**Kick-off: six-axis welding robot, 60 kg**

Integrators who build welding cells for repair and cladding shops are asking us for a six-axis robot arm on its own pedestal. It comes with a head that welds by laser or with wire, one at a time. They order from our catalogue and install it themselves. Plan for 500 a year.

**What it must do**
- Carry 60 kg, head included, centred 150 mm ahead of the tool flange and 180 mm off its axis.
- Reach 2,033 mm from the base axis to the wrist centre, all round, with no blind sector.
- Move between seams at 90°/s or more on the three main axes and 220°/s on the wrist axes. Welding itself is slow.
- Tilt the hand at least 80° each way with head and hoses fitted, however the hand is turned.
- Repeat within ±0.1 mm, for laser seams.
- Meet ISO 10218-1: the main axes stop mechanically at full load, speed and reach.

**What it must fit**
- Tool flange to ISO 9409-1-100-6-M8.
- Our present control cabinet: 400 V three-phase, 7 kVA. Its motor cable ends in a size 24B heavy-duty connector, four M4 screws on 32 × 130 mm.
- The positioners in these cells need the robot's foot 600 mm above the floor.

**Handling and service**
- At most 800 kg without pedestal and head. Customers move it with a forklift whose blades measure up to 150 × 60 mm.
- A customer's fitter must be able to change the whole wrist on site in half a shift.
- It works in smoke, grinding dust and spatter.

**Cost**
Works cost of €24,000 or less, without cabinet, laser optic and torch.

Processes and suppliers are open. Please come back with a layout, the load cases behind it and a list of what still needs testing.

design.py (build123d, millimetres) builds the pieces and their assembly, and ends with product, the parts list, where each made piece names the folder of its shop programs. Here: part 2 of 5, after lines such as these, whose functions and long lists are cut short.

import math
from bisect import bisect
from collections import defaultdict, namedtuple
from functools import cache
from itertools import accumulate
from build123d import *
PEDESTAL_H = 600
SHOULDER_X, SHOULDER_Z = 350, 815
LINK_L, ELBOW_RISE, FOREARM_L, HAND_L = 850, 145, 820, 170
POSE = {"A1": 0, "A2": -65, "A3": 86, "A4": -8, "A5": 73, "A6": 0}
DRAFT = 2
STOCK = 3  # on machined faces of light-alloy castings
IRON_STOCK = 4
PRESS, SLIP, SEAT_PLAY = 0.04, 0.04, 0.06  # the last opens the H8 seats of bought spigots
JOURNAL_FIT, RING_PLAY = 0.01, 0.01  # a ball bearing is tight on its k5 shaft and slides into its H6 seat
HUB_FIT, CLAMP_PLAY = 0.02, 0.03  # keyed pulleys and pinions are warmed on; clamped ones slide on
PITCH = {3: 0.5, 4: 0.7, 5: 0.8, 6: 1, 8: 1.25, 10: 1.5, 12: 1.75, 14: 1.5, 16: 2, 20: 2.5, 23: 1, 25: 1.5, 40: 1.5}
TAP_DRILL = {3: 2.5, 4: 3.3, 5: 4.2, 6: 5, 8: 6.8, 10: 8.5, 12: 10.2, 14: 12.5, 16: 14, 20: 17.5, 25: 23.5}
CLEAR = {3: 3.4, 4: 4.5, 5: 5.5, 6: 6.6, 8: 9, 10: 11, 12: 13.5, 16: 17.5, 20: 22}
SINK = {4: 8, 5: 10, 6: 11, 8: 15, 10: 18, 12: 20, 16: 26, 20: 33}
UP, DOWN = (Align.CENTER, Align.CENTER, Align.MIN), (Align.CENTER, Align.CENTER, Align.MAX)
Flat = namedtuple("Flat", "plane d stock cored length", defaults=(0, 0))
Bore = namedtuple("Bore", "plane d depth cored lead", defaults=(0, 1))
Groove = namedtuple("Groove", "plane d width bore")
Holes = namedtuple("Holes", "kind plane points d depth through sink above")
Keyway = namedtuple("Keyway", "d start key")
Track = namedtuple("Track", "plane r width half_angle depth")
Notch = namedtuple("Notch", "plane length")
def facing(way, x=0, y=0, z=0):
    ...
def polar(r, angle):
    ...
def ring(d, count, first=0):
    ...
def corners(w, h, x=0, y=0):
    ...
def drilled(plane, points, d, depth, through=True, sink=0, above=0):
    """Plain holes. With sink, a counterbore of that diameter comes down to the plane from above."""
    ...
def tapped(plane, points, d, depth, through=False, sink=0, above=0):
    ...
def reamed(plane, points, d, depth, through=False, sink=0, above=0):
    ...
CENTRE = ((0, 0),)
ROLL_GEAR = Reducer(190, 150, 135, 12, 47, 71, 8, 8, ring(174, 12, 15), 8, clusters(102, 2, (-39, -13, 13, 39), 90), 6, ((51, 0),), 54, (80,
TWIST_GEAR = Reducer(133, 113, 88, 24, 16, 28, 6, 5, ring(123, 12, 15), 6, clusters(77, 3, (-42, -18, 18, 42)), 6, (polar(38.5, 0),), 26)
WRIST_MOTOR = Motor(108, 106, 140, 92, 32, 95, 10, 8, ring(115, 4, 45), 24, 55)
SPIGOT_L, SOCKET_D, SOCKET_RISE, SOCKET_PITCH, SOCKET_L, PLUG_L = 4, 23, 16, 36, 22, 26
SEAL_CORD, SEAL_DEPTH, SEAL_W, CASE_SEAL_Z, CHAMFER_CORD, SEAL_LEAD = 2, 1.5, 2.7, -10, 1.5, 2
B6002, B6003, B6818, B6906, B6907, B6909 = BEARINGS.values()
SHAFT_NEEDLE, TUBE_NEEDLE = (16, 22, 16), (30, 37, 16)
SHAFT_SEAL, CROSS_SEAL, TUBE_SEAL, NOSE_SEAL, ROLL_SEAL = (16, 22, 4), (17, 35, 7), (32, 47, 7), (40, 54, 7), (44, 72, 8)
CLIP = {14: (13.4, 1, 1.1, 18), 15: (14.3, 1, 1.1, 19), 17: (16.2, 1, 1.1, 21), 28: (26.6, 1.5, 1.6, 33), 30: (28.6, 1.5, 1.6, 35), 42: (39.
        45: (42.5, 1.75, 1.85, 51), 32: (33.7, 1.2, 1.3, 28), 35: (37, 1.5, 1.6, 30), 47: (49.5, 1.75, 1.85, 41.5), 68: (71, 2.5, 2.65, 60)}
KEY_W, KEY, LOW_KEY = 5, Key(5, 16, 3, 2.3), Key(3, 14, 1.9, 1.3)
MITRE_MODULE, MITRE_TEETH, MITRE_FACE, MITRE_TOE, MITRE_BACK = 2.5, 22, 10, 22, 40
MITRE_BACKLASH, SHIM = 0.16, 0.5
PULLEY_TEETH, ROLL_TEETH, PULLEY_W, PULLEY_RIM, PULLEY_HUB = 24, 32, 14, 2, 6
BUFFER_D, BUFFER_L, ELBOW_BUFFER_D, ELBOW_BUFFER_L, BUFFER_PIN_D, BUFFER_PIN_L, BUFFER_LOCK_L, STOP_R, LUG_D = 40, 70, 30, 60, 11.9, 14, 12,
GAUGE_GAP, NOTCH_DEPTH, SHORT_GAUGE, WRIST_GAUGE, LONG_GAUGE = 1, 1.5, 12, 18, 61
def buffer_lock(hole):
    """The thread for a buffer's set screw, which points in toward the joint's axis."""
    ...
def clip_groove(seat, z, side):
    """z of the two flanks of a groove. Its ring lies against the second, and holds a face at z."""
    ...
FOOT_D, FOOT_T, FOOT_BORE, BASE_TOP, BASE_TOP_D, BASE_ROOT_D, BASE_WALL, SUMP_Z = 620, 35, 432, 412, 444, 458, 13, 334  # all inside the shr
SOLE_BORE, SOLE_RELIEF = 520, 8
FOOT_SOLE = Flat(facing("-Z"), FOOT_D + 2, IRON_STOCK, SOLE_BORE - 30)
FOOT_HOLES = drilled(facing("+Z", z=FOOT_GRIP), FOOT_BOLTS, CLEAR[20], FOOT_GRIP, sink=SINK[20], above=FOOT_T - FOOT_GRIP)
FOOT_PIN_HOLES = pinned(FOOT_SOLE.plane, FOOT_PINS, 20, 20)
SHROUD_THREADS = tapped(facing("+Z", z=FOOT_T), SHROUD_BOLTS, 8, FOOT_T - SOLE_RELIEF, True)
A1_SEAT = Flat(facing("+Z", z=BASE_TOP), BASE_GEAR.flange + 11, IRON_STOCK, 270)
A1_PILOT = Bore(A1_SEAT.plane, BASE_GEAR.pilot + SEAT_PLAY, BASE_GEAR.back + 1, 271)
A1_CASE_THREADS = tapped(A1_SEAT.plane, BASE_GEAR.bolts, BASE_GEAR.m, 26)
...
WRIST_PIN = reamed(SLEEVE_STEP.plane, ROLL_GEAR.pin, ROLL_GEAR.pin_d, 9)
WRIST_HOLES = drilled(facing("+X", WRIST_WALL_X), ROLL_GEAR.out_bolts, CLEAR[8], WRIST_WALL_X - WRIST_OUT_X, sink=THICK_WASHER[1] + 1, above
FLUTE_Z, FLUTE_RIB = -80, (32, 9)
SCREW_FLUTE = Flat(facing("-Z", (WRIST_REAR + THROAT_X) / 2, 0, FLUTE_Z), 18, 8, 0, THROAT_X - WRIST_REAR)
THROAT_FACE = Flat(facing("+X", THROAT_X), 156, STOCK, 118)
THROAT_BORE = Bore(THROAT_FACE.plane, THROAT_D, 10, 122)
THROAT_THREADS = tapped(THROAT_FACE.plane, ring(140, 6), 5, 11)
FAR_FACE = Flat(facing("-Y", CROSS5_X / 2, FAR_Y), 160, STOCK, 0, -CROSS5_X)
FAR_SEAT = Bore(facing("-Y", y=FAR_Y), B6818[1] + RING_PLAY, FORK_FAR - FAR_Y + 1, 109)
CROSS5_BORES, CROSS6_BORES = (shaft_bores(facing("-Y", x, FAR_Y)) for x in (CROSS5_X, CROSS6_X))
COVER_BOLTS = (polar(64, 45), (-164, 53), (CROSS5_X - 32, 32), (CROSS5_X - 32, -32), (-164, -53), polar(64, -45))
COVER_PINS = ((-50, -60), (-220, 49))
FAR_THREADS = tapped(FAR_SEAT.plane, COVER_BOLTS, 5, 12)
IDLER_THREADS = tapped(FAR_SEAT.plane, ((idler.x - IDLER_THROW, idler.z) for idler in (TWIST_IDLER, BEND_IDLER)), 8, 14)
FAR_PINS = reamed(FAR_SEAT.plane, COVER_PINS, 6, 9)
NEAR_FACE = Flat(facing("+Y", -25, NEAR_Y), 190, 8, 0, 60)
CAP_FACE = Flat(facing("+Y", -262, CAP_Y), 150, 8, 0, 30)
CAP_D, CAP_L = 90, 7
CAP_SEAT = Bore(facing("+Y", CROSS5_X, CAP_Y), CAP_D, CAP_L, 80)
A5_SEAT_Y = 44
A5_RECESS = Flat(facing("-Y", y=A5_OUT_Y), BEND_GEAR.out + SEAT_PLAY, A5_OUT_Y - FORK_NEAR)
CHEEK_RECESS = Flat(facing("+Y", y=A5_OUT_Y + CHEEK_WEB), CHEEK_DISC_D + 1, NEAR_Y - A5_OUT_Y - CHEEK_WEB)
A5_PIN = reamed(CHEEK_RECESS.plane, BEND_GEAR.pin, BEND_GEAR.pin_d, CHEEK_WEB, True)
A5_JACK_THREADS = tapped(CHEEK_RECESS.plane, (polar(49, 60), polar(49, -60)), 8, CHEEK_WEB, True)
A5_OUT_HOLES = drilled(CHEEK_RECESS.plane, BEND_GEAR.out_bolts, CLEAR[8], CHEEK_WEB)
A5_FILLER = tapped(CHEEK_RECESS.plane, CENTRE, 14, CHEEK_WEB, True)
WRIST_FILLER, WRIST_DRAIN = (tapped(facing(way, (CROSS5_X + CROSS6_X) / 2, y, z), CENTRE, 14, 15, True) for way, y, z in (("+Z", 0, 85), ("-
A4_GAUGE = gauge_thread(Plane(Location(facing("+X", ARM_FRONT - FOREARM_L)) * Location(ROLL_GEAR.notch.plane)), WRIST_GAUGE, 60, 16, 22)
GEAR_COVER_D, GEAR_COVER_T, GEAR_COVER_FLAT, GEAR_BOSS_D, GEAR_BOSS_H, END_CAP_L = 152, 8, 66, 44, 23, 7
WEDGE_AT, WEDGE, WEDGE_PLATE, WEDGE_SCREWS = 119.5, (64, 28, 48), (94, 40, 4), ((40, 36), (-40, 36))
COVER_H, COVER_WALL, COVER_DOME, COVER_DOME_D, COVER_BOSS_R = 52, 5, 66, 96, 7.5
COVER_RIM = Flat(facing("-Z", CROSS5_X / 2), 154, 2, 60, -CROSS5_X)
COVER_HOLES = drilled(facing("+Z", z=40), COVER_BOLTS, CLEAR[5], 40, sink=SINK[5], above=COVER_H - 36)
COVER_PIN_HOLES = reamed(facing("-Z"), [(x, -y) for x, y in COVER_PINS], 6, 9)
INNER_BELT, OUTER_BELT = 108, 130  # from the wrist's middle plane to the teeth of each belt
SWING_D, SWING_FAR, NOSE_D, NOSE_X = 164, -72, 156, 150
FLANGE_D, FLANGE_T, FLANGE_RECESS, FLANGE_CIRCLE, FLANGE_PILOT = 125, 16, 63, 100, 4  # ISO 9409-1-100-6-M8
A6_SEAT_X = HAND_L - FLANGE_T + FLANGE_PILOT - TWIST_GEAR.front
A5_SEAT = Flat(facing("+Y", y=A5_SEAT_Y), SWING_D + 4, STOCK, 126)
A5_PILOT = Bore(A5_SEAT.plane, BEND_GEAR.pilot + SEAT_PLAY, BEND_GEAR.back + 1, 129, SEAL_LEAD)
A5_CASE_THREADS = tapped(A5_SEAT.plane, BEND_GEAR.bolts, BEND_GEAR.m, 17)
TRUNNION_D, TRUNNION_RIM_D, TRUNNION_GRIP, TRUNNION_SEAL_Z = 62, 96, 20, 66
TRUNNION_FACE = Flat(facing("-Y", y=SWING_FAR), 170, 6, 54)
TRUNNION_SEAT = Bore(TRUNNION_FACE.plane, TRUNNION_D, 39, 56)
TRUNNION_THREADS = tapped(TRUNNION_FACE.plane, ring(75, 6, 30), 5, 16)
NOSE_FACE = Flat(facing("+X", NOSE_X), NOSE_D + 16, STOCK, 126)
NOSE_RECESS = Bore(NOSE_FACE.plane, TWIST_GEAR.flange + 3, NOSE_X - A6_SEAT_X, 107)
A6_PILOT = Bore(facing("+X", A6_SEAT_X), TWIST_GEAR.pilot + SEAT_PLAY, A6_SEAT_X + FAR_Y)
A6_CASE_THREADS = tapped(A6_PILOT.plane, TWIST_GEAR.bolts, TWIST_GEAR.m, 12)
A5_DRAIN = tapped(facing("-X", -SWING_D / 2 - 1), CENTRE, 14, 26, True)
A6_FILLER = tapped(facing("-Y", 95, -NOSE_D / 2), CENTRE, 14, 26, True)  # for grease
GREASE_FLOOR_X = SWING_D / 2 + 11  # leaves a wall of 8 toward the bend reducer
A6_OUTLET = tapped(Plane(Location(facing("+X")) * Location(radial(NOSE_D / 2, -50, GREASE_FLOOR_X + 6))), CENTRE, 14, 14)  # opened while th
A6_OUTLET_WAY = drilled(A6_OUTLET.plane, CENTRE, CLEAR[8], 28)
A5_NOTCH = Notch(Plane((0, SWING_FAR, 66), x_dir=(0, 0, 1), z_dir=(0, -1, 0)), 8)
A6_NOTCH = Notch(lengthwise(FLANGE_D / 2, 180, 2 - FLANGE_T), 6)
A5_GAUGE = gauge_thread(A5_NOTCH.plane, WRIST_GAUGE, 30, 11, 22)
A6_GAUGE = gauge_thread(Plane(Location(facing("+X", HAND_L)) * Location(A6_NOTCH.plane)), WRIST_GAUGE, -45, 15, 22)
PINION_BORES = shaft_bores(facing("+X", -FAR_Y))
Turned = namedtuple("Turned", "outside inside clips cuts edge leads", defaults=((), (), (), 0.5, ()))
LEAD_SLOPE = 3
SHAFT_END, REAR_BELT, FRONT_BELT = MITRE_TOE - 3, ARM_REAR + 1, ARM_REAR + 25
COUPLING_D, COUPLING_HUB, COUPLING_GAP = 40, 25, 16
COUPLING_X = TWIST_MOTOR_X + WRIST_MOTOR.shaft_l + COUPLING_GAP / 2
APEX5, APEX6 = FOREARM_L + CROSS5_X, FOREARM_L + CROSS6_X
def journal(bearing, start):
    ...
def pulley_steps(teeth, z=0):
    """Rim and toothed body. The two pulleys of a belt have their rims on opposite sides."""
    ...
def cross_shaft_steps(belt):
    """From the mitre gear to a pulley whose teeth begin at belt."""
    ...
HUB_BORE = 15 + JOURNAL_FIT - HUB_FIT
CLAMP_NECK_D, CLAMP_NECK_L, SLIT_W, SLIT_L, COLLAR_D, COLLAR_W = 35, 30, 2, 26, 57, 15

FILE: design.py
COLLAR_SCREW, HUB_SCREW = facing("+Y", -23, 6, COLLAR_W / 2), facing("+Y", -13, 6, (COUPLING_GAP + COUPLING_HUB) / 2)
TUBE_PULLEY = Turned((*pulley_steps(PULLEY_TEETH), (CLAMP_NECK_D, PULLEY_W, PULLEY_W + CLAMP_NECK_L)), ((28 + CLAMP_PLAY, -PULLEY_RIM, PULLEY_W + CLAMP_NECK_L),), edge=0.3)
WRIST_PULLEY = Turned((*pulley_steps(PULLEY_TEETH), (26, PULLEY_W, PULLEY_W + PULLEY_HUB)), ((HUB_BORE, -PULLEY_RIM, PULLEY_W + PULLEY_HUB),), edge=0.3)
ROLL_HUB = FRONT_BELT + PULLEY_W - ROLL_BEARING_X
ROLL_PULLEY = Turned(((53, ROLL_HUB, -PULLEY_RIM), *pulley_steps(ROLL_TEETH)), ((45 + JOURNAL_FIT - HUB_FIT, ROLL_HUB, PULLEY_W),), edge=0.3)
FRONT_BEARING_X, ROLL_SUN = SEAL_PLATE_X + 2, (ARM_FRONT - 10, ARM_FRONT + 12)
# A seal in the reducer's carrier runs on the roll tube's nose and keeps the grease out of the gap between the tubes.
ROLL_NOSE_X = ARM_FRONT + ROLL_GEAR.front - 3
ROLL_TUBE = Turned(((45 + JOURNAL_FIT, FRONT_BELT - 5, ROLL_BEARING_X + B6909[2]), (50, ROLL_BEARING_X + B6909[2], FRONT_BEARING_X), journal(B6909, FRONT_BEARING_X),
                    (ROLL_SEAL[0], FRONT_BEARING_X + B6909[2], ROLL_SUN[0]), (42 + HUB_FIT, ROLL_SUN[0], ROLL_SUN[1] + 5), (NOSE_SEAL[0], ROLL_SUN[1] + 5, ROLL_NOSE_X)),
                   ((TUBE_NEEDLE[1], FRONT_BELT - 5, FRONT_BELT + 11), (35, FRONT_BELT + 11, ROLL_NOSE_X)),
                   ((45, FRONT_BELT, -1), (42, ROLL_SUN[1], 1)), (Keyway(45, FRONT_BELT + 11, LOW_KEY), Keyway(42, ROLL_SUN[0] + 4, LOW_KEY)),
                   leads=((ROLL_SUN[0], 0.5), (ROLL_NOSE_X, 0.8)))
SEAL_BOSS = ARM_FRONT - ROLL_GEAR.back - 0.5 - SEAL_PLATE_X
SEAL_PLATE = Turned(((SEAL_PLATE_D + 2 * PRESS, 0, SEAL_PLATE_T), (86, SEAL_PLATE_T, SEAL_BOSS)),
                    ((B6909[1] + RING_PLAY, 0, SEAL_BOSS - ROLL_SEAL[2]), (ROLL_SEAL[1], SEAL_BOSS - ROLL_SEAL[2], SEAL_BOSS)))
STOP_PEG = Turned(((PEG_COLLAR_D - 0.2, 0, PEG_COLLAR), (LUG_D, PEG_COLLAR, PEG_L)), ((CLEAR[16], 0, PEG_GRIP), (SINK[16], PEG_GRIP, PEG_L)))
# Bend tube and hollow shaft begin alike: mitre gear and 6906 outside, lip seal and needle bearing inside.
TUBE_END, TUBE_SHOULDER = MITRE_TOE - 4, MITRE_BACK + B6906[2]
NEEDLE_Z = TUBE_END + SHAFT_SEAL[2]
TUBE_NOSE, TUBE_MOUTH, TUBE_BORE = (30 + JOURNAL_FIT, TUBE_END, TUBE_SHOULDER), (SHAFT_NEEDLE[1], TUBE_END, NEEDLE_Z + SHAFT_NEEDLE[2]), 20
BEND_PULLEY = APEX5 - REAR_BELT
REAR_NEEDLE_Z, TUBE_LEAD = BEND_PULLEY + CLAMP_NECK_L + 1, (TUBE_SHOULDER, 0.4)
BEND_END = REAR_NEEDLE_Z + SHAFT_NEEDLE[2]
BEND_TUBE_D = TUBE_SEAL[0] - 0.1  # ground from drawn tube, within the seal's h11
BEND_TUBE = Turned((TUBE_NOSE, (BEND_TUBE_D, TUBE_SHOULDER, BEND_PULLEY - 42), (TUBE_NEEDLE[0], BEND_PULLEY - 42, BEND_PULLEY - 16), (28, BEND_PULLEY - 16, BEND_END)),
                   (TUBE_MOUTH, (TUBE_BORE, TUBE_MOUTH[2], REAR_NEEDLE_Z), (SHAFT_NEEDLE[1], REAR_NEEDLE_Z, BEND_END)),
                   ((30, MITRE_TOE, -1), (28, BEND_PULLEY + CLAMP_NECK_L, 1)), (Keyway(30, MITRE_TOE + 2, LOW_KEY), Keyway(28, BEND_PULLEY - 15, LOW_KEY)),
                   leads=(TUBE_LEAD, (BEND_PULLEY - 42, 0.6), (BEND_PULLEY - 16, 0.6)))
TWIST_END = COUPLING_X + COUPLING_GAP / 2 - APEX6
TWIST_SHAFT = Turned(((15, TWIST_END, TWIST_END + COUPLING_HUB), (16, TWIST_END + COUPLING_HUB, MITRE_TOE), (15 + JOURNAL_FIT, MITRE_TOE, MITRE_BACK + B6002[2] + 3)), (),
                     ((15, MITRE_BACK + B6002[2], 1),), (Keyway(15, MITRE_TOE + 1, KEY), Keyway(15, TWIST_END + 4, KEY)), leads=((TWIST_END + COUPLING_HUB, 0.5),))
CROSS_SHAFT, BEND_CROSS_SHAFT = cross_shaft_steps(INNER_BELT), cross_shaft_steps(OUTER_BELT)
# The bend shaft runs in the hollow shaft, so its belt is set with the cover off.
BEND_SUN, BEND_BEARING, BEND_CLIP = (-A5_SEAT_Y - 10, 10 - A5_SEAT_Y), INNER_BELT + 1, OUTER_BELT + PULLEY_W + PULLEY_HUB
BEND_SHAFT = Turned(((14 + HUB_FIT, BEND_SUN[0] - 3, BEND_SUN[1]), (16, BEND_SUN[1], BEND_BEARING), (15 + JOURNAL_FIT, BEND_BEARING, BEND_CLIP + 3)), (),
                    ((14, BEND_SUN[0], -1), (15, BEND_CLIP, 1)), (Keyway(14, BEND_SUN[0] + 2, KEY), Keyway(15, OUTER_BELT + 1, KEY)), leads=((BEND_SUN[1], 0.6),))
HOLLOW_BEARING = 90
HOLLOW_SHAFT = Turned((TUBE_NOSE, (TUBE_SEAL[0], TUBE_SHOULDER, HOLLOW_BEARING), journal(B6907, HOLLOW_BEARING), (41, HOLLOW_BEARING + B6907[2], INNER_BELT - PULLEY_RIM),
                       *pulley_steps(PULLEY_TEETH, INNER_BELT)),
                      (TUBE_MOUTH, (TUBE_BORE, TUBE_MOUTH[2], BEND_BEARING - 2), (28, BEND_BEARING - 2, BEND_BEARING), (B6002[1] + RING_PLAY, BEND_BEARING, INNER_BELT + PULLEY_W)),
                      ((30, MITRE_TOE, -1), (32, BEND_BEARING + B6002[2], 1)), BEND_TUBE.cuts[:1], 0.3, (TUBE_LEAD,))
PULLEY_SPACER = Turned(((19, BEND_BEARING + B6002[2], OUTER_BELT - PULLEY_RIM),), ((15.1, BEND_BEARING + B6002[2], OUTER_BELT - PULLEY_RIM),), edge=0.3)
SLEEVE_FACE, TUBE_SEAL_Z = CROSS5_X - WRIST_OUT_X, TUBE_SHOULDER + 2
SLEEVE_END = TUBE_SEAL_Z + TUBE_SEAL[2]
TUBE_SEATS = ((B6906[1] + RING_PLAY, SLEEVE_FACE - SLEEVE_L, TUBE_SHOULDER + SHIM), (42, TUBE_SHOULDER + SHIM, TUBE_SEAL_Z), (TUBE_SEAL[1], TUBE_SEAL_Z, SLEEVE_END))
BEARING_SLEEVE = Turned(((SLEEVE_D + PRESS, SLEEVE_FACE - SLEEVE_L, SLEEVE_FACE - SLEEVE_RIM), (SLEEVE_RIM_D, SLEEVE_FACE - SLEEVE_RIM, SLEEVE_FACE),
                         (ROLL_GEAR.centre - 1, SLEEVE_FACE, SLEEVE_END)), TUBE_SEATS, ((47, MITRE_BACK - SHIM, -1),))
TRUNNION_HEADS = facing("+Z", z=TRUNNION_GRIP - SWING_FAR)
TRUNNION = Turned(((TRUNNION_D - SLIP, TUBE_SEATS[0][1], -SWING_FAR), (TRUNNION_RIM_D, -SWING_FAR, -FAR_Y - B6818[2]), journal(B6818, -FAR_Y - B6818[2])),
                  (*TUBE_SEATS, (B6907[1] + RING_PLAY, SLEEVE_END, -FAR_Y)), BEARING_SLEEVE.clips,
                  (drilled(TRUNNION_HEADS, TRUNNION_THREADS.points, CLEAR[5], TRUNNION_GRIP, sink=SINK[5], above=SWING_FAR - FAR_Y - TRUNNION_GRIP),
                   tapped(TRUNNION_HEADS, ring(75, 2), 6, TRUNNION_GRIP, True, sink=SINK[5], above=SWING_FAR - FAR_Y - TRUNNION_GRIP)))  # two threads jack it out
SEAL_Z, COVER_BEARING = -3.5, CROSS6_X + MITRE_BACK - THROAT_X
GEAR_COVER = Turned(((THROAT_D - SLIP, -7, 0), (GEAR_COVER_D, 0, GEAR_COVER_T), (GEAR_BOSS_D, GEAR_COVER_T, GEAR_BOSS_H)),
                    ((28, -7, COVER_BEARING - SHIM), (B6002[1] + RING_PLAY, COVER_BEARING - SHIM, GEAR_BOSS_H)), ((32, COVER_BEARING + B6002[2] + SHIM, 1),),
                    (drilled(facing("+Z", z=GEAR_COVER_T), THROAT_THREADS.points, CLEAR[5], GEAR_COVER_T),
                     tapped(facing("+Z", z=GEAR_COVER_T), [(x, side * y) for side in (1, -1) for x, y in WEDGE_SCREWS], 5, 9),
                     *(Flat(facing("+Z", 0, side * (GEAR_COVER_FLAT + 11), -0.5), 22, GEAR_COVER_T + 0.5, 0, 80) for side in (1, -1)),
                     *(Flat(facing("+Z", 0, side * (GEAR_COVER_FLAT + 1), GEAR_COVER_T / 2), 22, GEAR_COVER_T / 2, 0, 34) for side in (1, -1))))  # these clear the swing housing
WRIST_CAP = Turned(((CAP_D + 2 * PRESS, -CAP_L, -1.5), (CAP_D - 6, -1.5, 0)))
FLANGE_BOLTS, FLANGE_PIN = ring(FLANGE_CIRCLE, 6), (polar(FLANGE_CIRCLE / 2, 90),)
TOOL_FLANGE = Turned(((FLANGE_D, -FLANGE_T, 0),), ((TWIST_GEAR.out + SLIP, -FLANGE_T, FLANGE_PILOT - FLANGE_T), (0, FLANGE_PILOT - FLANGE_T, -6), (FLANGE_RECESS, -6, 0)), (),
                     (drilled(facing("+Z", z=-6.5), TWIST_GEAR.out_bolts, CLEAR[6], FLANGE_T - FLANGE_PILOT - 6.5, sink=SINK[6], above=6.5),
                      tapped(Plane.XY, FLANGE_BOLTS, 8, FLANGE_T, True), reamed(Plane.XY, FLANGE_PIN, 8, 9),
                      reamed(Plane.XY, TWIST_GEAR.pin, TWIST_GEAR.pin_d, FLANGE_T - FLANGE_PILOT, True), A6_NOTCH))
MOTOR_SPACER = Turned(((WRIST_MOTOR.spigot - SLIP, -SPIGOT_L, 0), (134, 0, SPACER_L)), ((80, -SPIGOT_L, SPACER_L - 6), (WRIST_MOTOR.spigot, SPACER_L - 6, SPACER_L)), (),
                      (drilled(facing("+Z", z=SPACER_L), WRIST_MOTOR.bolts, CLEAR[8], SPACER_L),
                       *(Flat(facing(way, x, 0, SPACER_L / 2), SPACER_L + 30, 12) for way, x in (("+X", 56), ("-X", -56)))))
PLATE_FACE = facing("+Z", z=MOTOR_PLATE_T)
PLATE_PILOT = Bore(PLATE_FACE, WRIST_MOTOR.spigot, MOTOR_PLATE_T + 0.5, 91)
PLATE_THREADS = tapped(PLATE_FACE, WRIST_MOTOR.bolts, 8, MOTOR_PLATE_T, True)
PLATE_HOLES = drilled(PLATE_FACE, MOTOR_PLATE_BOLTS, CLEAR[6], MOTOR_PLATE_T)
PLATE_PINS = reamed(PLATE_FACE, REAR_PINS.points, 6, MOTOR_PLATE_T, True)
SLIDE_SLOTS = tuple(Flat(facing("+Z", x + (SLIDE_IN - SLIDE_OUT) / 2, y, -0.5), CLEAR[6], MOTOR_PLATE_T + 0.5, 0, SLIDE_IN + SLIDE_OUT) for x, y in SLIDE_BOLTS)

# ---------------------------------------------------------------- welding head; z = 0 is the flange's face, z points up
ADAPTER_T, HEAD_PLATE_T, BRACKET_T, BRACKET_Y = 26, 15, 12, -54
HEAD_Z = -ADAPTER_T - HEAD_PLATE_T
# Spigots and pins locate adapter, plate, bracket and optic; the head comes off whole by four screws
ADAPTER_D, HEAD_BOLTS = 160, tuple(polar(70, angle) for angle in (45, 105, 240, 315))
HEAD_ADAPTER = Turned(((FLANGE_RECESS - SLIP, -ADAPTER_T - 5, -ADAPTER_T), (ADAPTER_D, -ADAPTER_T, 0), (FLANGE_RECESS - SLIP, 0, 5)), ((40, -ADAPTER_T - 5, 5),), (),
                      (drilled(facing("-Z", z=9 - ADAPTER_T), ring(FLANGE_CIRCLE, 6, 30), CLEAR[8], ADAPTER_T - 9, sink=SINK[8], above=9),
                       reamed(facing("-Z", FLANGE_CIRCLE / 2, 0, -ADAPTER_T), CENTRE, 8, ADAPTER_T, True),
                       tapped(facing("-Z", z=-ADAPTER_T), [(x, -y) for x, y in HEAD_BOLTS], 8, 17)))
FILTER_AT = (57, 162)  # passes the wrist's cheek at both ends of A5
HEAD_PLATE = ((176, -58, 12), (176, 20, 12), (*FILTER_AT, 26), (-128, 50, 12), (-128, -58, 12))
OPTIC_BOLTS, OPTIC_PINS = corners(36, 80, -100), ((-100, 40), (-100, -40))
BRACKET_BOLTS, BRACKET_PINS = (tuple((x, BRACKET_Y - BRACKET_T / 2) for x in row) for row in ((110, 140, 170), (125, 155)))
BRACKET = ((95, HEAD_Z), (95, -370), (150, -370), (190, -325), (265, -310), (265, -250), (185, -200), (185, HEAD_Z))
SENSOR_BOLTS, VALVE_BOLTS, FEEDER_BOLTS, SUPPORT_BOLTS = ((122, -295), (122, -355)), ((110, -235), (145, -235)), ((215, -285), (248, -275)), ((140, -82), (170, -82))
TORCH, TORCH_L, FEEDER_INLET, SUPPORT_EYE, OPTIC_Z = Plane((174, -27, -485), z_dir=(1, 0, 6)), 140, (240, -27, -198), (292, -52, -82), -97
TORCH_THREAD = drilled(Plane(TORCH.offset(TORCH_L).origin, z_dir=-TORCH.z_dir), CENTRE, 16, 20, False)
HEAD_PLATE_HOLES = (Bore(facing("-Z"), FLANGE_RECESS, HEAD_PLATE_T + 0.5, 59), drilled(facing("-Z"), [(x, -y) for x, y in HEAD_BOLTS], CLEAR[8], HEAD_PLATE_T),
                    reamed(facing("-Z", FLANGE_CIRCLE / 2), CENTRE, 8, HEAD_PLATE_T, True), reamed(facing("-Z"), [(x, -y) for x, y in OPTIC_PINS + BRACKET_PINS], 6, HEAD_PLATE_T, True),
                    drilled(facing("-Z"), [(x, -y) for x, y in OPTIC_BOLTS + BRACKET_BOLTS], CLEAR[6], HEAD_PLATE_T),
                    tapped(facing("-Z", *FILTER_AT), CENTRE, 12, HEAD_PLATE_T, True))
BRACKET_HOLES = drilled(facing("+Z", z=BRACKET_T), SENSOR_BOLTS + VALVE_BOLTS + FEEDER_BOLTS, CLEAR[6], BRACKET_T)
SUPPORT_THREADS = tapped(BRACKET_HOLES.plane, SUPPORT_BOLTS, 6, BRACKET_T, True)
BRACKET_EDGE = Flat(facing("+Y", 140, HEAD_Z, BRACKET_T / 2), 22, 2, 0, 90)
BRACKET_THREADS = tapped(facing("+Y", 0, HEAD_Z, BRACKET_T / 2), [(x, 0) for x, _ in BRACKET_BOLTS], 6, 18)
BRACKET_PIN_HOLES = reamed(BRACKET_THREADS.plane, [(x, 0) for x, _ in BRACKET_PINS], 6, 9)

# ---------------------------------------------------------------- where the links stand
BASE = Pos(0, 0, PEDESTAL_H) * Rot(0, 0, 180)
COLUMN = BASE * Rot(0, 0, POSE["A1"])
LINK = COLUMN * Pos(SHOULDER_X, 0, SHOULDER_Z) * Rot(0, POSE["A2"], 0)
ARM = LINK * Pos(LINK_L, 0, 0) * Rot(0, POSE["A3"], 0)
WRIST = ARM * Pos(FOREARM_L, 0, ELBOW_RISE) * Rot(POSE["A4"], 0, 0)
SWING = WRIST * Rot(0, POSE["A5"], 0)
HAND = SWING * Pos(HAND_L, 0, 0) * Rot(POSE["A6"], 0, 0)
HEAD = HAND * Rot(0, -90, 0)


# ================================================================ sketches and features
def half_section(*points):
    """Half a section for a revolve about Z: corners (r, z), or (r, z, fillet radius)."""
    with BuildSketch() as sketch:
        with BuildLine():
            Polyline(*[p[:2] for p in points], close=True)
        make_face()
        for r, z, radius in (p for p in points if len(p) == 3):
            fillet(sketch.vertices().sort_by_distance((r, z, 0))[0], radius)
    return Plane.XZ * sketch.sketch


def spun(plane, *points):
    """A body of revolution about the plane's normal."""
    return plane * Solid.revolve(half_section(*points).face(), 360, Axis.Z)


def rod(plane, d, start, end):
    return Solid.make_cylinder(d / 2, end - start, plane.offset(start))


def band(circles):
    """The outline of a taut band round circles (x, y, r), listed anticlockwise."""
    normals = []
    for (x, y, r), (u, v, s) in zip(circles, circles[1:] + circles[:1]):
        normals.append(math.degrees(math.atan2(v - y, u - x) - math.acos((r - s) / math.hypot(u - x, v - y))))
    edges = []
    for k, (x, y, r) in enumerate(circles):
        start, sweep_angle = normals[k - 1], (normals[k] - normals[k - 1]) % 360
        u, v, s = circles[(k + 1) % len(circles)]
        arc = [Vector(x, y) + Vector(polar(r, start + sweep_angle * t)) for t in (0, 0.5, 1)]
        edges += [Edge.make_three_point_arc(*arc), Edge.make_line(arc[2], Vector(u, v) + Vector(polar(s, normals[k])))]
    return Wire(edges)


def slab(circles, low, high, edge, mid=0):
    """A side outline (x, z, r), drafted both ways from y = mid to y = low and y = high, with rounded edges."""
    outline = Plane.XZ.offset(-mid) * Face(band(circles))
    with BuildPart() as part:
        extrude(outline, mid - low, dir=(0, -1, 0), taper=DRAFT)
        if high > mid:
            extrude(-outline, high - mid, dir=(0, 1, 0), taper=DRAFT)
        if edge:
            rims = part.edges().group_by(Axis.Y)
            fillet(rims[0] + rims[-1] if high > mid else rims[0], edge)
    return part.part


def cross_section(x, z0, z1, y0, y1, n, mid):
    """A link's outline at x. n = 2 is an ellipse and 7 nearly a rectangle; both halves lean in from the parting at y = mid."""
    z, half, edges = (z0 + z1) / 2, (z1 - z0) / 2, []
    for side in (y1 - mid, y0 - mid):
        lean = min(math.tan(math.radians(DRAFT)) * abs(side) * min(n - 2, 1), 0.6 * half)
        turns = [k * math.pi / 400 for k in range(401)]
        rise = [math.sin(t) ** (2 / n) if 0 < k < 400 else 0 for k, t in enumerate(turns)]
        fine = [Vector(x, mid + side * r, z + (half - lean * r) * math.copysign(abs(math.cos(t)) ** (2 / n), math.cos(t))) for t, r in zip(turns, rise)]
        run = [0, *accumulate((b - a).length for a, b in zip(fine, fine[1:]))]
        spots = [(bisect(run, run[-1] * k / 16) - 1, run[-1] * k / 16) for k in range(1, 16)]
        points = [fine[0], *(fine[i] + (fine[i + 1] - fine[i]) * ((s - run[i]) / (run[i + 1] - run[i])) for i, s in spots), fine[-1]]
        ways = [Vector(0, way * side, -lean).normalized() * (run[-1] / 16) for way in (1, -1)]
        edges.append(Edge.make_spline(points, ways, parameters=list(range(17)), scale=False))
    return Wire(edges)


def evened(rows, count):
    """Rows at even steps, on curves that pass through the given rows without overshooting them."""
    steps = [math.hypot(b[0] - a[0], max(abs(v - u) for u, v in zip(a[1:5], b[1:5]))) for a, b in zip(rows, rows[1:])]
    rates = [[(v - u) / h for u, v in zip(a, b)] for a, b, h in zip(rows, rows[1:], steps)]
    slopes = [rates[0], *([2 * p * q / (p + q) if p * q > 0 else 0 for p, q in zip(a, b)] for a, b in zip(rates, rates[1:])), rates[-1]]
    out = []
    for i in range(count):
        s, k = i * sum(steps) / (count - 1), 0
        while k < len(steps) - 1 and s > steps[k]:
            s, k = s - steps[k], k + 1
        t, h = s / steps[k], steps[k]
        out.append([(1 + 2 * t) * (1 - t) ** 2 * a + t * (1 - t) ** 2 * h * p + t * t * (3 - 2 * t) * b + t * t * (t - 1) * h * q
                    for a, b, p, q in zip(rows[k], rows[k + 1], slopes[k], slopes[k + 1])])
    return out


def limb(rows, mid=0, wall=0, drum=False, count=16):
    """A smooth body along X through rows (x, z0, z1, y0, y1, n), or with wall the room inside it. drum rounds its far end about Y."""
    rows = [(x, z0 + wall, z1 - wall, y0 + wall, y1 - wall, n) for x, z0, z1, y0, y1, n in rows]
    if drum:
        x, _, r, y0, y1, n = rows.pop()
        for angle in range(0, 81, 10):
            high, along = polar(r, angle)
            wide = (1 - (along / r) ** (2 * n)) ** (1 / (2 * n))
            rows.append((x - r + along, -high, high, y0 * wide, y1 * wide, n))
    return Solid.make_loft([cross_section(*row, mid) for row in evened(rows, count)])


def track_outline(track, width):
    """A curved slot with round ends along a track's middle line."""
    r, turn, half = track.r, track.half_angle, width / 2
    ends = [Vector(polar(r, way * turn)) + Vector(polar(half, way * (turn + 90))) for way in (1, -1)]
    points = [*(polar(r + half, angle) for angle in (-turn, 0, turn)), ends[0], *(polar(r - half, angle) for angle in (turn, 0, -turn)), ends[1]]
    return Wire([Edge.make_three_point_arc(*(points + points)[k:k + 3]) for k in range(0, 8, 2)])


def drill_size(holes):
    """Diameter and depth of the drill that opens these holes."""
    if holes.kind == "tap":
        return TAP_DRILL[holes.d], holes.depth + (0 if holes.through else 2 * PITCH[holes.d])
    if holes.kind in ("ream", "pin"):
        return holes.d - (0.2 if holes.d < 13 else 0.5), holes.depth + (holes.kind == "ream" and not holes.through)
    return holes.d, holes.depth


def machine(*features):
    """Cuts features into the part that is being built."""
    for f in features:
        if isinstance(f, Holes):
            d, depth = drill_size(f)
            steps = [(f.sink / 2, f.above + 0.5), (f.sink / 2, 0), (f.d / 2, 0)] if f.sink else [(f.d / 2, f.above + 0.5)]
            steps += [(f.d / 2, -f.depth - 0.5 * f.through)] + ([(d / 2, -f.depth), (d / 2, -depth)] if depth > f.depth else [])
            hole = spun(Plane.XY, (0, steps[0][1]), *steps, (0, steps[-1][1]))
            cutter = [f.plane * Pos(x, y) * hole for x, y in f.points]
        elif isinstance(f, Bore):
            mouth = [(f.d / 2 + f.lead, 0), (f.d / 2, -f.lead)] if f.lead else [(f.d / 2, 0)]
            cutter = spun(f.plane, (0, 0), *mouth, (f.d / 2, -f.depth), (0, -f.depth))
        elif isinstance(f, Groove):
            cutter = rod(f.plane, f.d, 0, f.width)
        elif isinstance(f, Keyway):
            slot = Face(band(((0, f.start + KEY_W / 2, KEY_W / 2), (0, f.start + f.key.length - KEY_W / 2, KEY_W / 2))))
            cutter = facing("+X", f.d / 2 - f.key.seat) * Solid.extrude(slot, (0, 0, f.key.seat + 1))
        elif isinstance(f, Track):
            cutter = f.plane * Solid.extrude(Face(track_outline(f, f.width)), (0, 0, f.depth))
        elif isinstance(f, Notch):
            rims = [Pos(0, 0, r - NOTCH_DEPTH) * band(((f.length / 2, 0, r), (-f.length / 2, 0, r))) for r in (0.05, 2 * NOTCH_DEPTH)]
            cutter = f.plane * Solid.make_loft(rims, ruled=True)
        elif f.length:
            cutter = f.plane * Solid.extrude(Face(band(((f.length / 2, 0, f.d / 2), (-f.length / 2, 0, f.d / 2)))), (0, 0, f.stock + 1))
        else:
            cutter = spun(f.plane, (f.cored / 2, 0), (f.d / 2, 0), (f.d / 2, f.stock + 1), (f.cored / 2, f.stock + 1))
        add(cutter, mode=Mode.SUBTRACT)


# ================================================================ castings
def track_pad():
    """The wall round the trailing block's track; its ends are the abutments of the A1 stop."""
    (inner, outer, reach), height, cast_w = TRACK_PAD, TRACK.depth, TRACK.width - 2 * IRON_STOCK
    with BuildPart() as part:
        revolve(half_section((inner, 0), (outer, 0), (outer - 1, height), (inner + 1, height)), Axis.Z)
        for way in (1, -1):
            split(bisect_by=Plane(Rot(0, 0, way * reach) * Rot(way * (DRAFT - 90), 0, 0)), keep=Keep.BOTTOM)
        add(Solid.make_loft([track_outline(TRACK, cast_w), Pos(0, 0, height) * track_outline(TRACK, cast_w + 2)], ruled=True), mode=Mode.SUBTRACT)
    return part.part


@cache
def base_skin():
    top = BASE_TOP + IRON_STOCK
    with BuildPart() as part:
        revolve(half_section((0, -IRON_STOCK), (FOOT_D / 2, -IRON_STOCK), (FOOT_D / 2 - 1.5, FOOT_T, 6), (BASE_ROOT_D / 2, FOOT_T, 10), (BASE_TOP_D / 2, top),
                             (A1_PILOT.cored / 2 + 3, top), (A1_PILOT.cored / 2, SUMP_Z, 5), (0, SUMP_Z)), Axis.Z)
        add(TRACK.plane.offset(IRON_STOCK) * track_pad())
    return part.part


@cache
def base_core():
    roof = SUMP_Z - BASE_WALL
    room = spun(Plane.XY, (0, -60), (SOLE_BORE / 2 - 3, -60), (SOLE_BORE / 2, -IRON_STOCK), (SOLE_BORE / 2 - 1, SOLE_RELIEF, 5), (FOOT_BORE / 2, SOLE_RELIEF, 20),
                (BASE_TOP_D / 2 + 1 - BASE_WALL, BASE_TOP - 38, 10), (A1_PILOT.d / 2 + 12, BASE_TOP - 38, 10), (A1_PILOT.d / 2 + 10, roof, 16), (0, roof))
    return room - A1_DRAIN.plane * Solid.make_box(28, 60, 90, Plane((-14, -14, -90)))  # a web carries the drain

@cache
def make_base_frame():
    with BuildPart() as part:
        add(base_skin())
        add(base_core(), mode=Mode.SUBTRACT)
        machine(FOOT_SOLE, FOOT_HOLES, FOOT_PIN_HOLES, SHROUD_THREADS)
        machine(A1_SEAT, A1_PILOT, A1_CASE_THREADS, TRACK_TOP, TRACK, TRACK_GATE, KEEPER_GROOVE, TRACK_PORT, A1_NOTCH, A1_DRAIN, A1_DRAIN_WAY, BASE_EARTH)
    return part.part


def hood(wall=0):
    """The column's sweeping body, or with wall the room in it. Its left side is a slanted plane."""
    with BuildPart() as part:
        for half in (sorted(HOOD)[:3], sorted(HOOD)[2:]):
            add(Solid.make_loft([Plane.XZ.offset(-y) * band(tuple((x, z, r - wall) for x, z, r in HOOD[y])) for y in half]))
        split(bisect_by=HOOD_SIDE.offset(-wall), keep=Keep.BOTTOM)
        fillet(part.faces().filter_by(GeomType.PLANE).sort_by(Axis.Y)[-1].edges(), HOOD_EDGE - wall / 2)
        split(bisect_by=Plane.XY.offset(PLATE_HIGH + PLATE_CROWN + 2 if wall else PLATE_LOW + 6), keep=Keep.TOP)
    return part.part


def column_ear(x, z, foot):
    """An ear beside the shoulder barrel, with the abutment for a buffer of A2."""
    root, (width, length, height) = 0.62, ABUTMENT
    circles = ((SHOULDER_X + x, SHOULDER_Z + z, EAR_D / 2), (SHOULDER_X + x * root, SHOULDER_Z + z * root, EAR_D * 0.6))
    inner = A2_SEAT_Y - IRON_STOCK + EAR_T
    with BuildPart() as part:
        add(slab(circles, A2_SEAT_Y - IRON_STOCK, inner, 0, inner))
        with BuildSketch(foot), Locations((0, IRON_STOCK - length / 2)):
            RectangleRounded(width, length, 5)
        extrude(amount=height, taper=DRAFT)
    return part.part


@cache
def column_skin():
    rim = PLATE_D / 2
    with BuildPart() as part:
        revolve(half_section((0, 470), (rim, 470), (rim, 540), (0, 540)), Axis.Z)
        with BuildSketch(Plane.YZ):  # the plate is crowned for draft
            Polygon((-rim - 1, PLATE_LOW), (0, PLATE_LOW - PLATE_CROWN), (rim + 1, PLATE_LOW), (rim + 1, PLATE_HIGH), (0, PLATE_HIGH + PLATE_CROWN), (-rim - 1, PLATE_HIGH), align=None)
        extrude(amount=rim + 1, both=True, mode=Mode.INTERSECT)
        add(hood())
        hub_z = A1_HUB.plane.origin.Z - A1_HUB.stock
        revolve(half_section((0, hub_z - 1), (140, hub_z - 1), (148, PLATE_LOW + 2), (0, PLATE_LOW + 2)), Axis.Z)
        for way in (1, -1):
            split(bisect_by=Plane(Pos(0, 0, hub_z) * Rot(1.5 * way, 0, 0)), keep=Keep.TOP)
        add(rod(Plane.XY, WELL_D + 2 * COLUMN_WALL, PLATE_HIGH - 4, A1_MOTOR_Z + IRON_STOCK))
        add([column_ear(*ear, foot) for ear, foot in zip(A2_EARS, A2_ABUTMENTS)])
        for seat, pad, height in zip(POCKET_SEATS, POCKET_PADS, (60, 24)):
            with BuildSketch(seat.plane.offset(-height)):
                RectangleRounded(*pad, 12)
            extrude(amount=height + IRON_STOCK, taper=DRAFT)
    return part.part


@cache
def column_core():
    shoulder, seat = facing("+Y", SHOULDER_X, 0, SHOULDER_Z), A2_MOTOR_Y + IRON_STOCK
    with BuildPart() as part:
        add(hood(COLUMN_WALL))
        split(bisect_by=Plane.YZ.offset(HOOD_ROOM_X), keep=Keep.TOP)
        split(bisect_by=facing("+Y", y=A2_SEAT_Y + COLUMN_WALL), keep=Keep.TOP)
        add([rod(Plane.XY, WELL_D + 2 * COLUMN_WALL - 2, 500, 1000), rod(shoulder, 324, -200, 300), rod(POCKET_SEATS[0].plane, 110, -36, 0)], mode=Mode.SUBTRACT)
        add(rod(A2_DRAIN.plane, DRAIN_BOSS_D, -A2_DRAIN.depth, 0), mode=Mode.SUBTRACT)
        # well of the A1 motor
        revolve(half_section((0, 440), (28, 440), (28, A1_FLOOR_Z + IRON_STOCK), (86, A1_FLOOR_Z + IRON_STOCK), (86, A1_MOTOR_Z + IRON_STOCK),
                             (WELL_D / 2, A1_MOTOR_Z + IRON_STOCK), (WELL_D / 2, 960), (0, 960)), Axis.Z)
        with Locations((0, -WELL_D / 2, A1_MOTOR_Z + IRON_STOCK)):
            Box(176, 70, 300, align=UP)
        add(rod(facing("+X", z=620), 80, 100, 175))
        add(rod(facing("+Y", LEAD_PORT[0], 0, LEAD_PORT[1]), LEAD_PORT[2], 160, 240))
        add(rod(facing("-Y", CORE_PORT[0], 0, CORE_PORT[1]), CORE_PORT[2], 80, 160))
    # oil room of the A2 reducer, whose wall thickens toward the riser, and pocket of its motor
    barrel = spun(shoulder, (0, -170), (A2_PILOT.cored / 2, -170), (A2_PILOT.cored / 2, -76), (148, -56, 10), (142, A2_MOTOR_Y - 34, 14), (86, A2_MOTOR_Y - 34),
                  (86, seat), (MOTOR_POCKET_D / 2, seat, 6), (MOTOR_POCKET_D / 2, 240), (0, 240))
    return part.part, barrel


@cache
def make_rotating_column():
    with BuildPart() as part:
        add(column_skin())
        add(column_core(), mode=Mode.SUBTRACT)
        machine(A1_HUB, A1_RECESS, A1_PIN, PEG_SEAT, PEG_THREAD, A1_MOTOR_SEAT, A1_MOTOR_PILOT, A1_MOTOR_THREADS, A1_OUT_HOLES)
        machine(A2_SEAT, A2_PILOT, A2_CASE_THREADS, A2_CASE_PIN, A2_MOTOR_SEAT, A2_MOTOR_PILOT, A2_MOTOR_THREADS)
        machine(*A2_BUFFER_SEATS, *A2_BUFFER_HOLES, *map(buffer_lock, A2_BUFFER_HOLES))
        machine(*POCKET_SEATS, *POCKET_THREADS, SLOT_MOUTH, SLOT_END, SLOT_COVER_SEAT, SLOT_COVER_THREADS)
        machine(VANE_SEAT, VANE_THREADS, COLUMN_NODE_SEAT, COLUMN_NODE_THREADS, A1_GAUGE, PLATE_DRAINS)
        machine(A1_FILLER, A1_FILLER_WAY, A2_FILLER, A2_DRAIN, HOOD_DRAIN)
    return part.part


@cache
def link_skin():
    with BuildPart() as part:
        add(limb(LINK_ROWS, LINK_MID))
        for hub in (LOWER_HUB, UPPER_HUB):
            axis, rim, gear = facing("+Y", hub.x), hub.rim + IRON_STOCK, hub.gear
            add(spun(axis, (0, rim), (hub.r, rim), (hub.r + 3, LINK_MID), (hub.r, hub.outer, hub.edge), (0, hub.outer)))
            # the skirt hides the reducer's flange and screws
            step, land = hub.rim - gear.thick - 12, LINK_OUT_Y + 8 + IRON_STOCK
            add(spun(axis, (0, rim + 1), (gear.flange / 2 + 5, rim + 1), (gear.flange / 2 + 3, step, 3), (gear.pilot / 2 + 8, step, 3), (gear.pilot / 2 + 6.5, land, 3),
                     (HUB_EYE / 2, land), (HUB_EYE / 2 - 1, LINK_OUT_Y - IRON_STOCK, 3), (0, LINK_OUT_Y - IRON_STOCK)), mode=Mode.SUBTRACT)
        r = LUG_D / 2
        add(spun(facing("+Y", STOP_R), (0, LOWER_LUG_Y), (r - 1, LOWER_LUG_Y, 6), (r, LOWER_LUG_Y - 36, 14), (r + 20, LOWER_LUG_Y - 60), (0, LOWER_LUG_Y - 60)))
        add(spun(facing("+Y", LINK_L - STOP_R), (0, UPPER_LUG_Y), (r - 0.5, UPPER_LUG_Y, 2), (r + 1, UPPER_LUG_Y - 36), (0, UPPER_LUG_Y - 36)))
    return part.part


@cache
def link_core():
    with BuildPart() as part:
        add(limb(LINK_ROWS, LINK_MID, LINK_WALL))
        add([rod(facing("+Y", x), LUG_PAD_D, y, 0) for x, y in LUG_PADS], mode=Mode.SUBTRACT)
        for hub in (LOWER_HUB, UPPER_HUB):
            axis, floor, inside = facing("+Y", hub.x), LINK_OUT_Y - hub.floor - IRON_STOCK, hub.r - LINK_WALL
            add(rod(axis, 2 * hub.r + 6, floor + 14, 0), mode=Mode.SUBTRACT)
            add(spun(axis, (0, floor), (hub.opening / 2, floor), (hub.opening / 2 + 16, floor + 14), (inside, floor + 14, 8), (inside, hub.outer + HUB_LIP, hub.edge - 12),
                     (hub.opening / 2, hub.outer + HUB_LIP), (hub.opening / 2, hub.outer - 50), (0, hub.outer - 50)))
            add(spun(axis, (0, floor), (hub.opening / 2, floor), (hub.opening / 2 + 16, floor + 14), (0, floor + 14)), mode=Mode.SUBTRACT)
    return part.part


@cache
def make_link_arm():
    with BuildPart() as part:
        add(link_skin())
        add(link_core(), mode=Mode.SUBTRACT)
        machine(*LOWER_CUTS, *UPPER_CUTS, A2_GAUGE, A3_GAUGE, LINK_EARTH)
    return part.part


@cache
def arm_skin():
    left, right, node = A3_MOTOR_Y + STOCK, A3_SEAT_Y - STOCK, ARM_NODE_SEAT.plane.origin
    with BuildPart() as part:
        add(limb(ARM_ROWS, count=22))
        # scoops round the elbow motor and the link's hub
        add(spun(facing("-Y"), (0, -right - 8), (140, -right - 8), (146, 180), (0, 180)), mode=Mode.SUBTRACT)
        add(slab(CHEEK, right, CHEEK_Y, CHEEK_EDGE))
        add(spun(facing("+Y"), (0, left), (130, left), (162, 180), (0, 180)), mode=Mode.SUBTRACT)
        add(slab(tuple((x, z, 8) for x, z in corners(114, 50, node.X, node.Z)), node.Y - STOCK, -66, 0, -66))
        add(slab(KEEL, *KEEL_Y, 6))
        add(spun(facing("-Y", KEEL_POCKET[0], 0, KEEL_POCKET[1]), (0, 4), (KEEL_POCKET[2] / 2 - 3, 4, 6), (KEEL_POCKET[2] / 2, 1 - KEEL_Y[0]), (0, 1 - KEEL_Y[0])), mode=Mode.SUBTRACT)
        add(slab(A3_ABUTMENT, A3_ABUTMENT_Y - STOCK, right + CHEEK_EDGE, 0, right + CHEEK_EDGE))
        for x, length, width in ARM_PADS:
            add(slab(tuple((u, v, 6) for u, v in corners(length - 12, 24, x, ARM_PAD_Z + STOCK - 17)), -width / 2, width / 2, 3))
    return part.part


@cache
def arm_core():
    along, elbow, backing = facing("+X", z=ELBOW_RISE), facing("+Y"), A3_SEAT_Y + 2 * ARM_WALL
    with BuildPart() as part:
        add(limb(ARM_ROWS, wall=ARM_WALL, count=22))
        split(bisect_by=Plane.YZ.offset(BULKHEAD_X + BULKHEAD_T), keep=Keep.TOP)
        split(bisect_by=Plane.YZ.offset(SEAL_PLATE_X - 8), keep=Keep.BOTTOM)
        add(slab(tuple((x, z, r - ARM_WALL) for x, z, r in CHEEK), A3_SEAT_Y + ARM_WALL, A3_MOTOR_Y - ARM_WALL, 6))
        add(spun(elbow, (0, -190), (158, -190), (152, -120), (140, -105), (140, 40), (170, 190), (0, 190)), mode=Mode.SUBTRACT)
        add(slab(tuple((x, z, r + 10) for x, z, r in A3_ABUTMENT), A3_SEAT_Y, backing, 0, backing), mode=Mode.SUBTRACT)
        add(rod(along, A4_PILOT.cored, SEAL_PLATE_X - 16, ARM_FRONT + 60))
        add([rod(facing(way, x, 0, z), d, 0, end) for way, (x, z, d), end in (("+Y", ARM_PORT, 130), ("-Y", FAR_PORT, 175))])
        with BuildSketch(along.offset(BULKHEAD_X + 4)):
            SlotOverall(*BELT_ROOM)
        extrude(amount=-100)
        add(rod(along, 80, BULKHEAD_X - STOCK, BULKHEAD_X + 5), mode=Mode.SUBTRACT)
        add(rod(along, BULKHEAD_BORES[0].cored, BULKHEAD_X - 10, BULKHEAD_X + 40))
    with BuildPart() as oil_room:
        add(spun(elbow, (0, -180), (A3_PILOT.cored / 2, -180), (A3_PILOT.cored / 2, -100), (130, -100, 10), (130, 20, 10), (75, 20), (75, 100), (0, 100)))
        split(bisect_by=Plane.XY.offset(ELBOW_RISE - 37), keep=Keep.BOTTOM)
    return part.part + rod(along, 59, BULKHEAD_X + 30, 150), oil_room.part


@cache
def make_arm_housing():
    with BuildPart() as part:
        add(arm_skin())
        add(arm_core(), mode=Mode.SUBTRACT)
        machine(A3_SEAT, A3_PILOT, A3_CASE_THREADS, A3_CASE_PIN, A3_MOTOR_SEAT, A3_MOTOR_PILOT, A3_MOTOR_THREADS)
        machine(A3_ABUTMENT_TOP, *A3_BUFFER_SEATS, *A3_BUFFER_HOLES, *map(buffer_lock, A3_BUFFER_HOLES))
        machine(A4_SEAT, A4_PLATE_SEAT, A4_PILOT, A4_CASE_THREADS, A4_CASE_PIN)
        machine(REAR_FACE, REAR_THREADS, REAR_PINS, BULKHEAD_FACE, *BULKHEAD_BORES, *BELT_WINDOWS)
        machine(*PAD_FACES, *PAD_THREADS, ARM_NODE_SEAT, ARM_NODE_THREADS, KEEL_THREAD, A4_NIPPLE, A4_OUTLET, A4_OUTLET_WAY, A3_FILLER, KEEL_DRAINS)
    return part.part


@cache
def wrist_skin():
    with BuildPart() as part:
        add(limb(WRIST_ROWS, drum=True, count=34))
        add(slab(tuple((x, z, r + 3) for x, z, r in BELT_CASE), FAR_Y - STOCK, -30, 0, -30))
        # lugs for the gauge cartridges of A4 and A5
        add(slab(tuple((x, z, 5) for x, z in corners(14, 8, WRIST_REAR + 10, 84)), -14, 14, 3))
        add(slab(((0, 80, 15), (0, 60, 15)), FAR_Y + 7, -30, 4, -30))
    return part.part


@cache
def wrist_core():
    along = facing("+X")
    with BuildPart() as part:
        add(limb(WRIST_ROWS, wall=WRIST_WALL, count=24))
        split(bisect_by=Plane.YZ.offset(WRIST_WALL_X + STOCK), keep=Keep.TOP)
        split(bisect_by=Plane.YZ.offset(THROAT_X - 16), keep=Keep.BOTTOM)
        split(bisect_by=facing("+Y", y=CAP_Y - 13), keep=Keep.BOTTOM)
        add([rod(along, THROAT_BORE.cored, THROAT_X - 20, THROAT_X + 10), rod(along, THROAT_D + 3, THROAT_X - 20, THROAT_X - 9)])
        with BuildSketch(facing("-Y", y=-35)):  # block for the cross shafts' bearings
            add(Face(band(((CROSS6_X + 6, 0, 26), (WRIST_REAR, 0, 26)))))
        extrude(amount=70, mode=Mode.SUBTRACT)
        with Locations(SCREW_FLUTE.plane.offset(-FLUTE_RIB[1])):
            Box(SCREW_FLUTE.length, FLUTE_RIB[0], FLUTE_RIB[1], align=UP, mode=Mode.SUBTRACT)
        add(rod(along, WRIST_RECESS.cored, WRIST_REAR - 40, WRIST_WALL_X + 10))
        add(rod(facing("+Y", CROSS5_X), CAP_SEAT.cored, 50, 130))
        add([rod(facing("-Y", x), CROSS5_BORES[0].cored, 30, 135) for x in (CROSS5_X, CROSS6_X)])
        with BuildSketch(Plane.XY):  # gap of the fork
            with Locations((THROAT_X + STOCK, FORK_FAR)):
                RectangleRounded(260, FORK_NEAR - FORK_FAR, 3, align=Align.MIN)
        extrude(amount=105, both=True)
        for way in (1, -1):
            with BuildSketch(Plane.XY.offset(way * THROAT_EDGE[1])), Locations((THROAT_EDGE[0], FORK_FAR)):
                RectangleRounded(30, FORK_NEAR - FORK_FAR, 3, align=Align.MIN)
            extrude(amount=way * (105 - THROAT_EDGE[1]))
        add(rod(facing("-Y"), FAR_SEAT.cored, 70, 135))
    return part.part


@cache
def make_wrist_body():
    with BuildPart() as part:
        add(wrist_skin())
        add(wrist_core(), mode=Mode.SUBTRACT)
        machine(WRIST_BACK, WRIST_RECESS, SLEEVE_STEP, SLEEVE_SEAT, WRIST_PIN, WRIST_HOLES)
        machine(THROAT_FACE, THROAT_BORE, THROAT_THREADS)
        machine(FAR_FACE, FAR_SEAT, *CROSS5_BORES, *CROSS6_BORES, FAR_THREADS, FAR_PINS, IDLER_THREADS, A5_RECESS)
        machine(NEAR_FACE, CHEEK_RECESS, CAP_FACE, CAP_SEAT, A5_OUT_HOLES, A5_PIN, A5_JACK_THREADS, A5_FILLER)
        machine(SCREW_FLUTE, WRIST_FILLER, WRIST_DRAIN, A4_GAUGE, A5_GAUGE)
    return part.part


def swing_nose(plane):
    return spun(plane, (0, 0), (NOSE_D / 2 - 10, 0), (NOSE_D / 2, 95, 200), (NOSE_D / 2, NOSE_X + STOCK, 5), (0, NOSE_X + STOCK))


@cache
def swing_skin():
    far, near, r = SWING_FAR - STOCK, A5_SEAT_Y + STOCK, SWING_D / 2
    with BuildPart() as part:
        add(spun(facing("+Y"), (0, far), (r - 1, far, 10), (r + 1, 0), (r, near), (0, near)))
        add(swing_nose(facing("+X")))
        add(spun(facing("-Y", NOSE_X - 11, -NOSE_D / 2), (0, -8), (13.5, -8), (13, 6, 3), (0, 6)))  # lug for the gauge cartridge of A6
    return part.part


@cache
def swing_core():
    near, nose = A5_SEAT_Y + STOCK, NOSE_X + STOCK
    with BuildPart() as part:
        add(spun(facing("+Y"), (0, -34), (58, -34, 10), (58, 32), (0, 32)))
        split(bisect_by=Plane.YZ.offset(35), keep=Keep.BOTTOM)
        add(rod(facing("-Y"), TRUNNION_SEAT.cored, 30, 110))
        add(spun(facing("+Y"), (0, 32), (A5_PILOT.cored / 2, 32), (A5_PILOT.cored / 2, near), (SWING_D / 2 + 3, near), (SWING_D / 2 + 3, 105), (0, 105)))
    with BuildPart() as grease_room:
        add(spun(facing("+X"), (25, 50, 6), (53, 50, 6), (53, 100), (25, 100)))
        split(bisect_by=facing("+Y", y=16), keep=Keep.BOTTOM)
        add(spun(facing("+X"), (0, STOCK - FAR_Y), (24, STOCK - FAR_Y), (24, GREASE_FLOOR_X, 6), (NOSE_RECESS.cored / 2, GREASE_FLOOR_X, 6),
                 (NOSE_RECESS.cored / 2, A6_SEAT_X + STOCK), (65, A6_SEAT_X + STOCK), (65, nose + 30), (0, nose + 30)))
    return part.part + [rod(facing("+X"), PINION_BORES[0].cored, 0, nose), grease_room.part]


@cache
def make_swing_housing():
    with BuildPart() as part:
        add(swing_skin())
        add(swing_core(), mode=Mode.SUBTRACT)
        machine(A5_SEAT, A5_PILOT, A5_CASE_THREADS, TRUNNION_FACE, TRUNNION_SEAT, TRUNNION_THREADS, A5_NOTCH, A5_DRAIN)
        machine(NOSE_FACE, NOSE_RECESS, A6_PILOT, A6_CASE_THREADS, *PINION_BORES, A6_GAUGE, A6_FILLER, A6_OUTLET, A6_OUTLET_WAY)
    return part.part


@cache
def belt_cover_skin():
    with BuildPart() as part:
        extrude(Plane.XY.offset(-COVER_RIM.stock) * Face(band(BELT_CASE)), COVER_H + COVER_RIM.stock, taper=DRAFT)
        fillet(part.edges().group_by(Axis.Z)[-1], 9)
        revolve(half_section((0, COVER_H - 1), (COVER_DOME_D / 2, COVER_H - 1), (COVER_DOME_D / 2 - 6, COVER_DOME, 10), (0, COVER_DOME)), Axis.Z)
    return part.part

@cache
def belt_cover_core():
    rim, roof, dome = Plane.XY.offset(-COVER_RIM.stock), COVER_H - COVER_WALL, COVER_DOME_D / 2 - 4
    with BuildPart() as part:
        extrude(rim * Face(band(tuple((x, y, r - COVER_WALL) for x, y, r in BELT_CASE))), roof + COVER_RIM.stock, taper=DRAFT)
        fillet(part.edges().group_by(Axis.Z)[-1], 4)
        revolve(half_section((0, roof - 1), (dome, roof - 1), (dome - 6, COVER_DOME - COVER_WALL, 5), (0, COVER_DOME - COVER_WALL)), Axis.Z)
        with Locations(rim), Locations(*COVER_BOLTS, *COVER_PINS):
            Cone(COVER_BOSS_R, 9, COVER_H, align=UP, mode=Mode.SUBTRACT)
    return part.part


@cache
def make_belt_cover():
    with BuildPart() as part:
        add(belt_cover_skin())
        add(belt_cover_core(), mode=Mode.SUBTRACT)
        machine(COVER_RIM, COVER_PIN_HOLES, COVER_HOLES)
    return part.part


@cache
def box_skin():
    top = BOX_DEPTH + BOX_RIM.stock
    with BuildPart() as part:
        with BuildSketch(facing("-Z", z=top)):
            RectangleRounded(BOX_W, BOX_H, BOX_CORNER)
        extrude(amount=top + BOX_BACK.stock, taper=1.5)
    return part.part


@cache
def box_core():
    top = BOX_DEPTH + BOX_RIM.stock
    with BuildPart() as part:
        with BuildSketch(facing("-Z", z=top)):
            RectangleRounded(BOX_W - 2 * BOX_WALL, BOX_H - 2 * BOX_WALL, BOX_CORNER - 3)
        extrude(amount=top - BOX_WALL, taper=1.5)
        fillet(part.edges().group_by(Axis.Z)[0], 3)
        with Locations(*BOX_LID_THREADS.points):
            Cone(8, 5.5, top, align=UP, mode=Mode.SUBTRACT)
        with Locations(*BOARD_HOLES):
            Cone(6, 4.5, BOARD_Z + BOARD_THREADS.above, align=UP, mode=Mode.SUBTRACT)
        x, y, z = BOX_EARTH.plane.origin
        with Locations((x, y)):
            Cone(8, 7, z + BOX_EARTH.above, align=UP, mode=Mode.SUBTRACT)
        with BuildSketch(), Locations((BOX_SOCKET.plane.origin.X, 0)):  # a rib lengthens the socket's thread
            RectangleRounded(*BOX_RIB[:2], 5)
        extrude(amount=BOX_RIB[2], taper=1, mode=Mode.SUBTRACT)
    return part.part


@cache
def make_junction_box():
    with BuildPart() as part:
        add(box_skin())
        add(box_core(), mode=Mode.SUBTRACT)
        machine(BOX_BACK, BOX_RIM, BOX_LID_THREADS, BOX_HOLES, BOARD_THREADS, BOX_EARTH, BOX_SOCKET, BOX_OPENING)
    return part.part

# ================================================================ turned pieces
def stepped(steps, edge, inside=False, leads=()):
    """The outline (r, z) along steps, with its lead-in cones, every other standing corner chamfered and a slight step tapered."""
    way, points = -1 if inside else 1, []
    for k, (d, start, end) in enumerate(steps):
        for z, next_k, along in ((start, k - 1, 1), (end, k + 1, -1)):
            rise = way * (d - steps[next_k][0]) / 2 if 0 <= next_k < len(steps) else math.inf
            corner = [(d / 2 - way * edge, z), (d / 2, z + along * edge)] if d and rise > 2 * edge else [(d / 2, z)]
            if rise > 0 and (lead := dict(leads).get(z)):
                corner = [(d / 2 - lead, z), (d / 2, z + along * lead * LEAD_SLOPE)]
            points += [(d / 2, z + along * edge)] if -0.1 < rise < 0 else corner[::along]
    return list(dict.fromkeys(points))


def turn(piece):
    """Revolves a turned piece into the part that is being built, and cuts its circlip grooves, keyways and holes."""
    inside = piece.inside or ((0, piece.outside[0][1], piece.outside[-1][2]),)
    revolve(half_section(*stepped(piece.outside, piece.edge, leads=piece.leads), *stepped(inside, piece.edge, True)[::-1]), Axis.Z)
    for seat, z, side in piece.clips:
        (groove, _, _, free), (near, far) = CLIP[seat], clip_groove(seat, z, side)
        mouth = seat + math.copysign(0.2, free - seat)
        revolve(half_section((groove / 2, near), (mouth / 2, near), (mouth / 2, far), (groove / 2, far)), Axis.Z, mode=Mode.SUBTRACT)
    machine(*piece.cuts)


def seal_groove(d, z):
    return make_sleeve(d - 2 * SEAL_DEPTH, d, SEAL_W, z - SEAL_W / 2)


@cache
def make_roll_tube():
    with BuildPart() as part:
        turn(ROLL_TUBE)
    return part.part
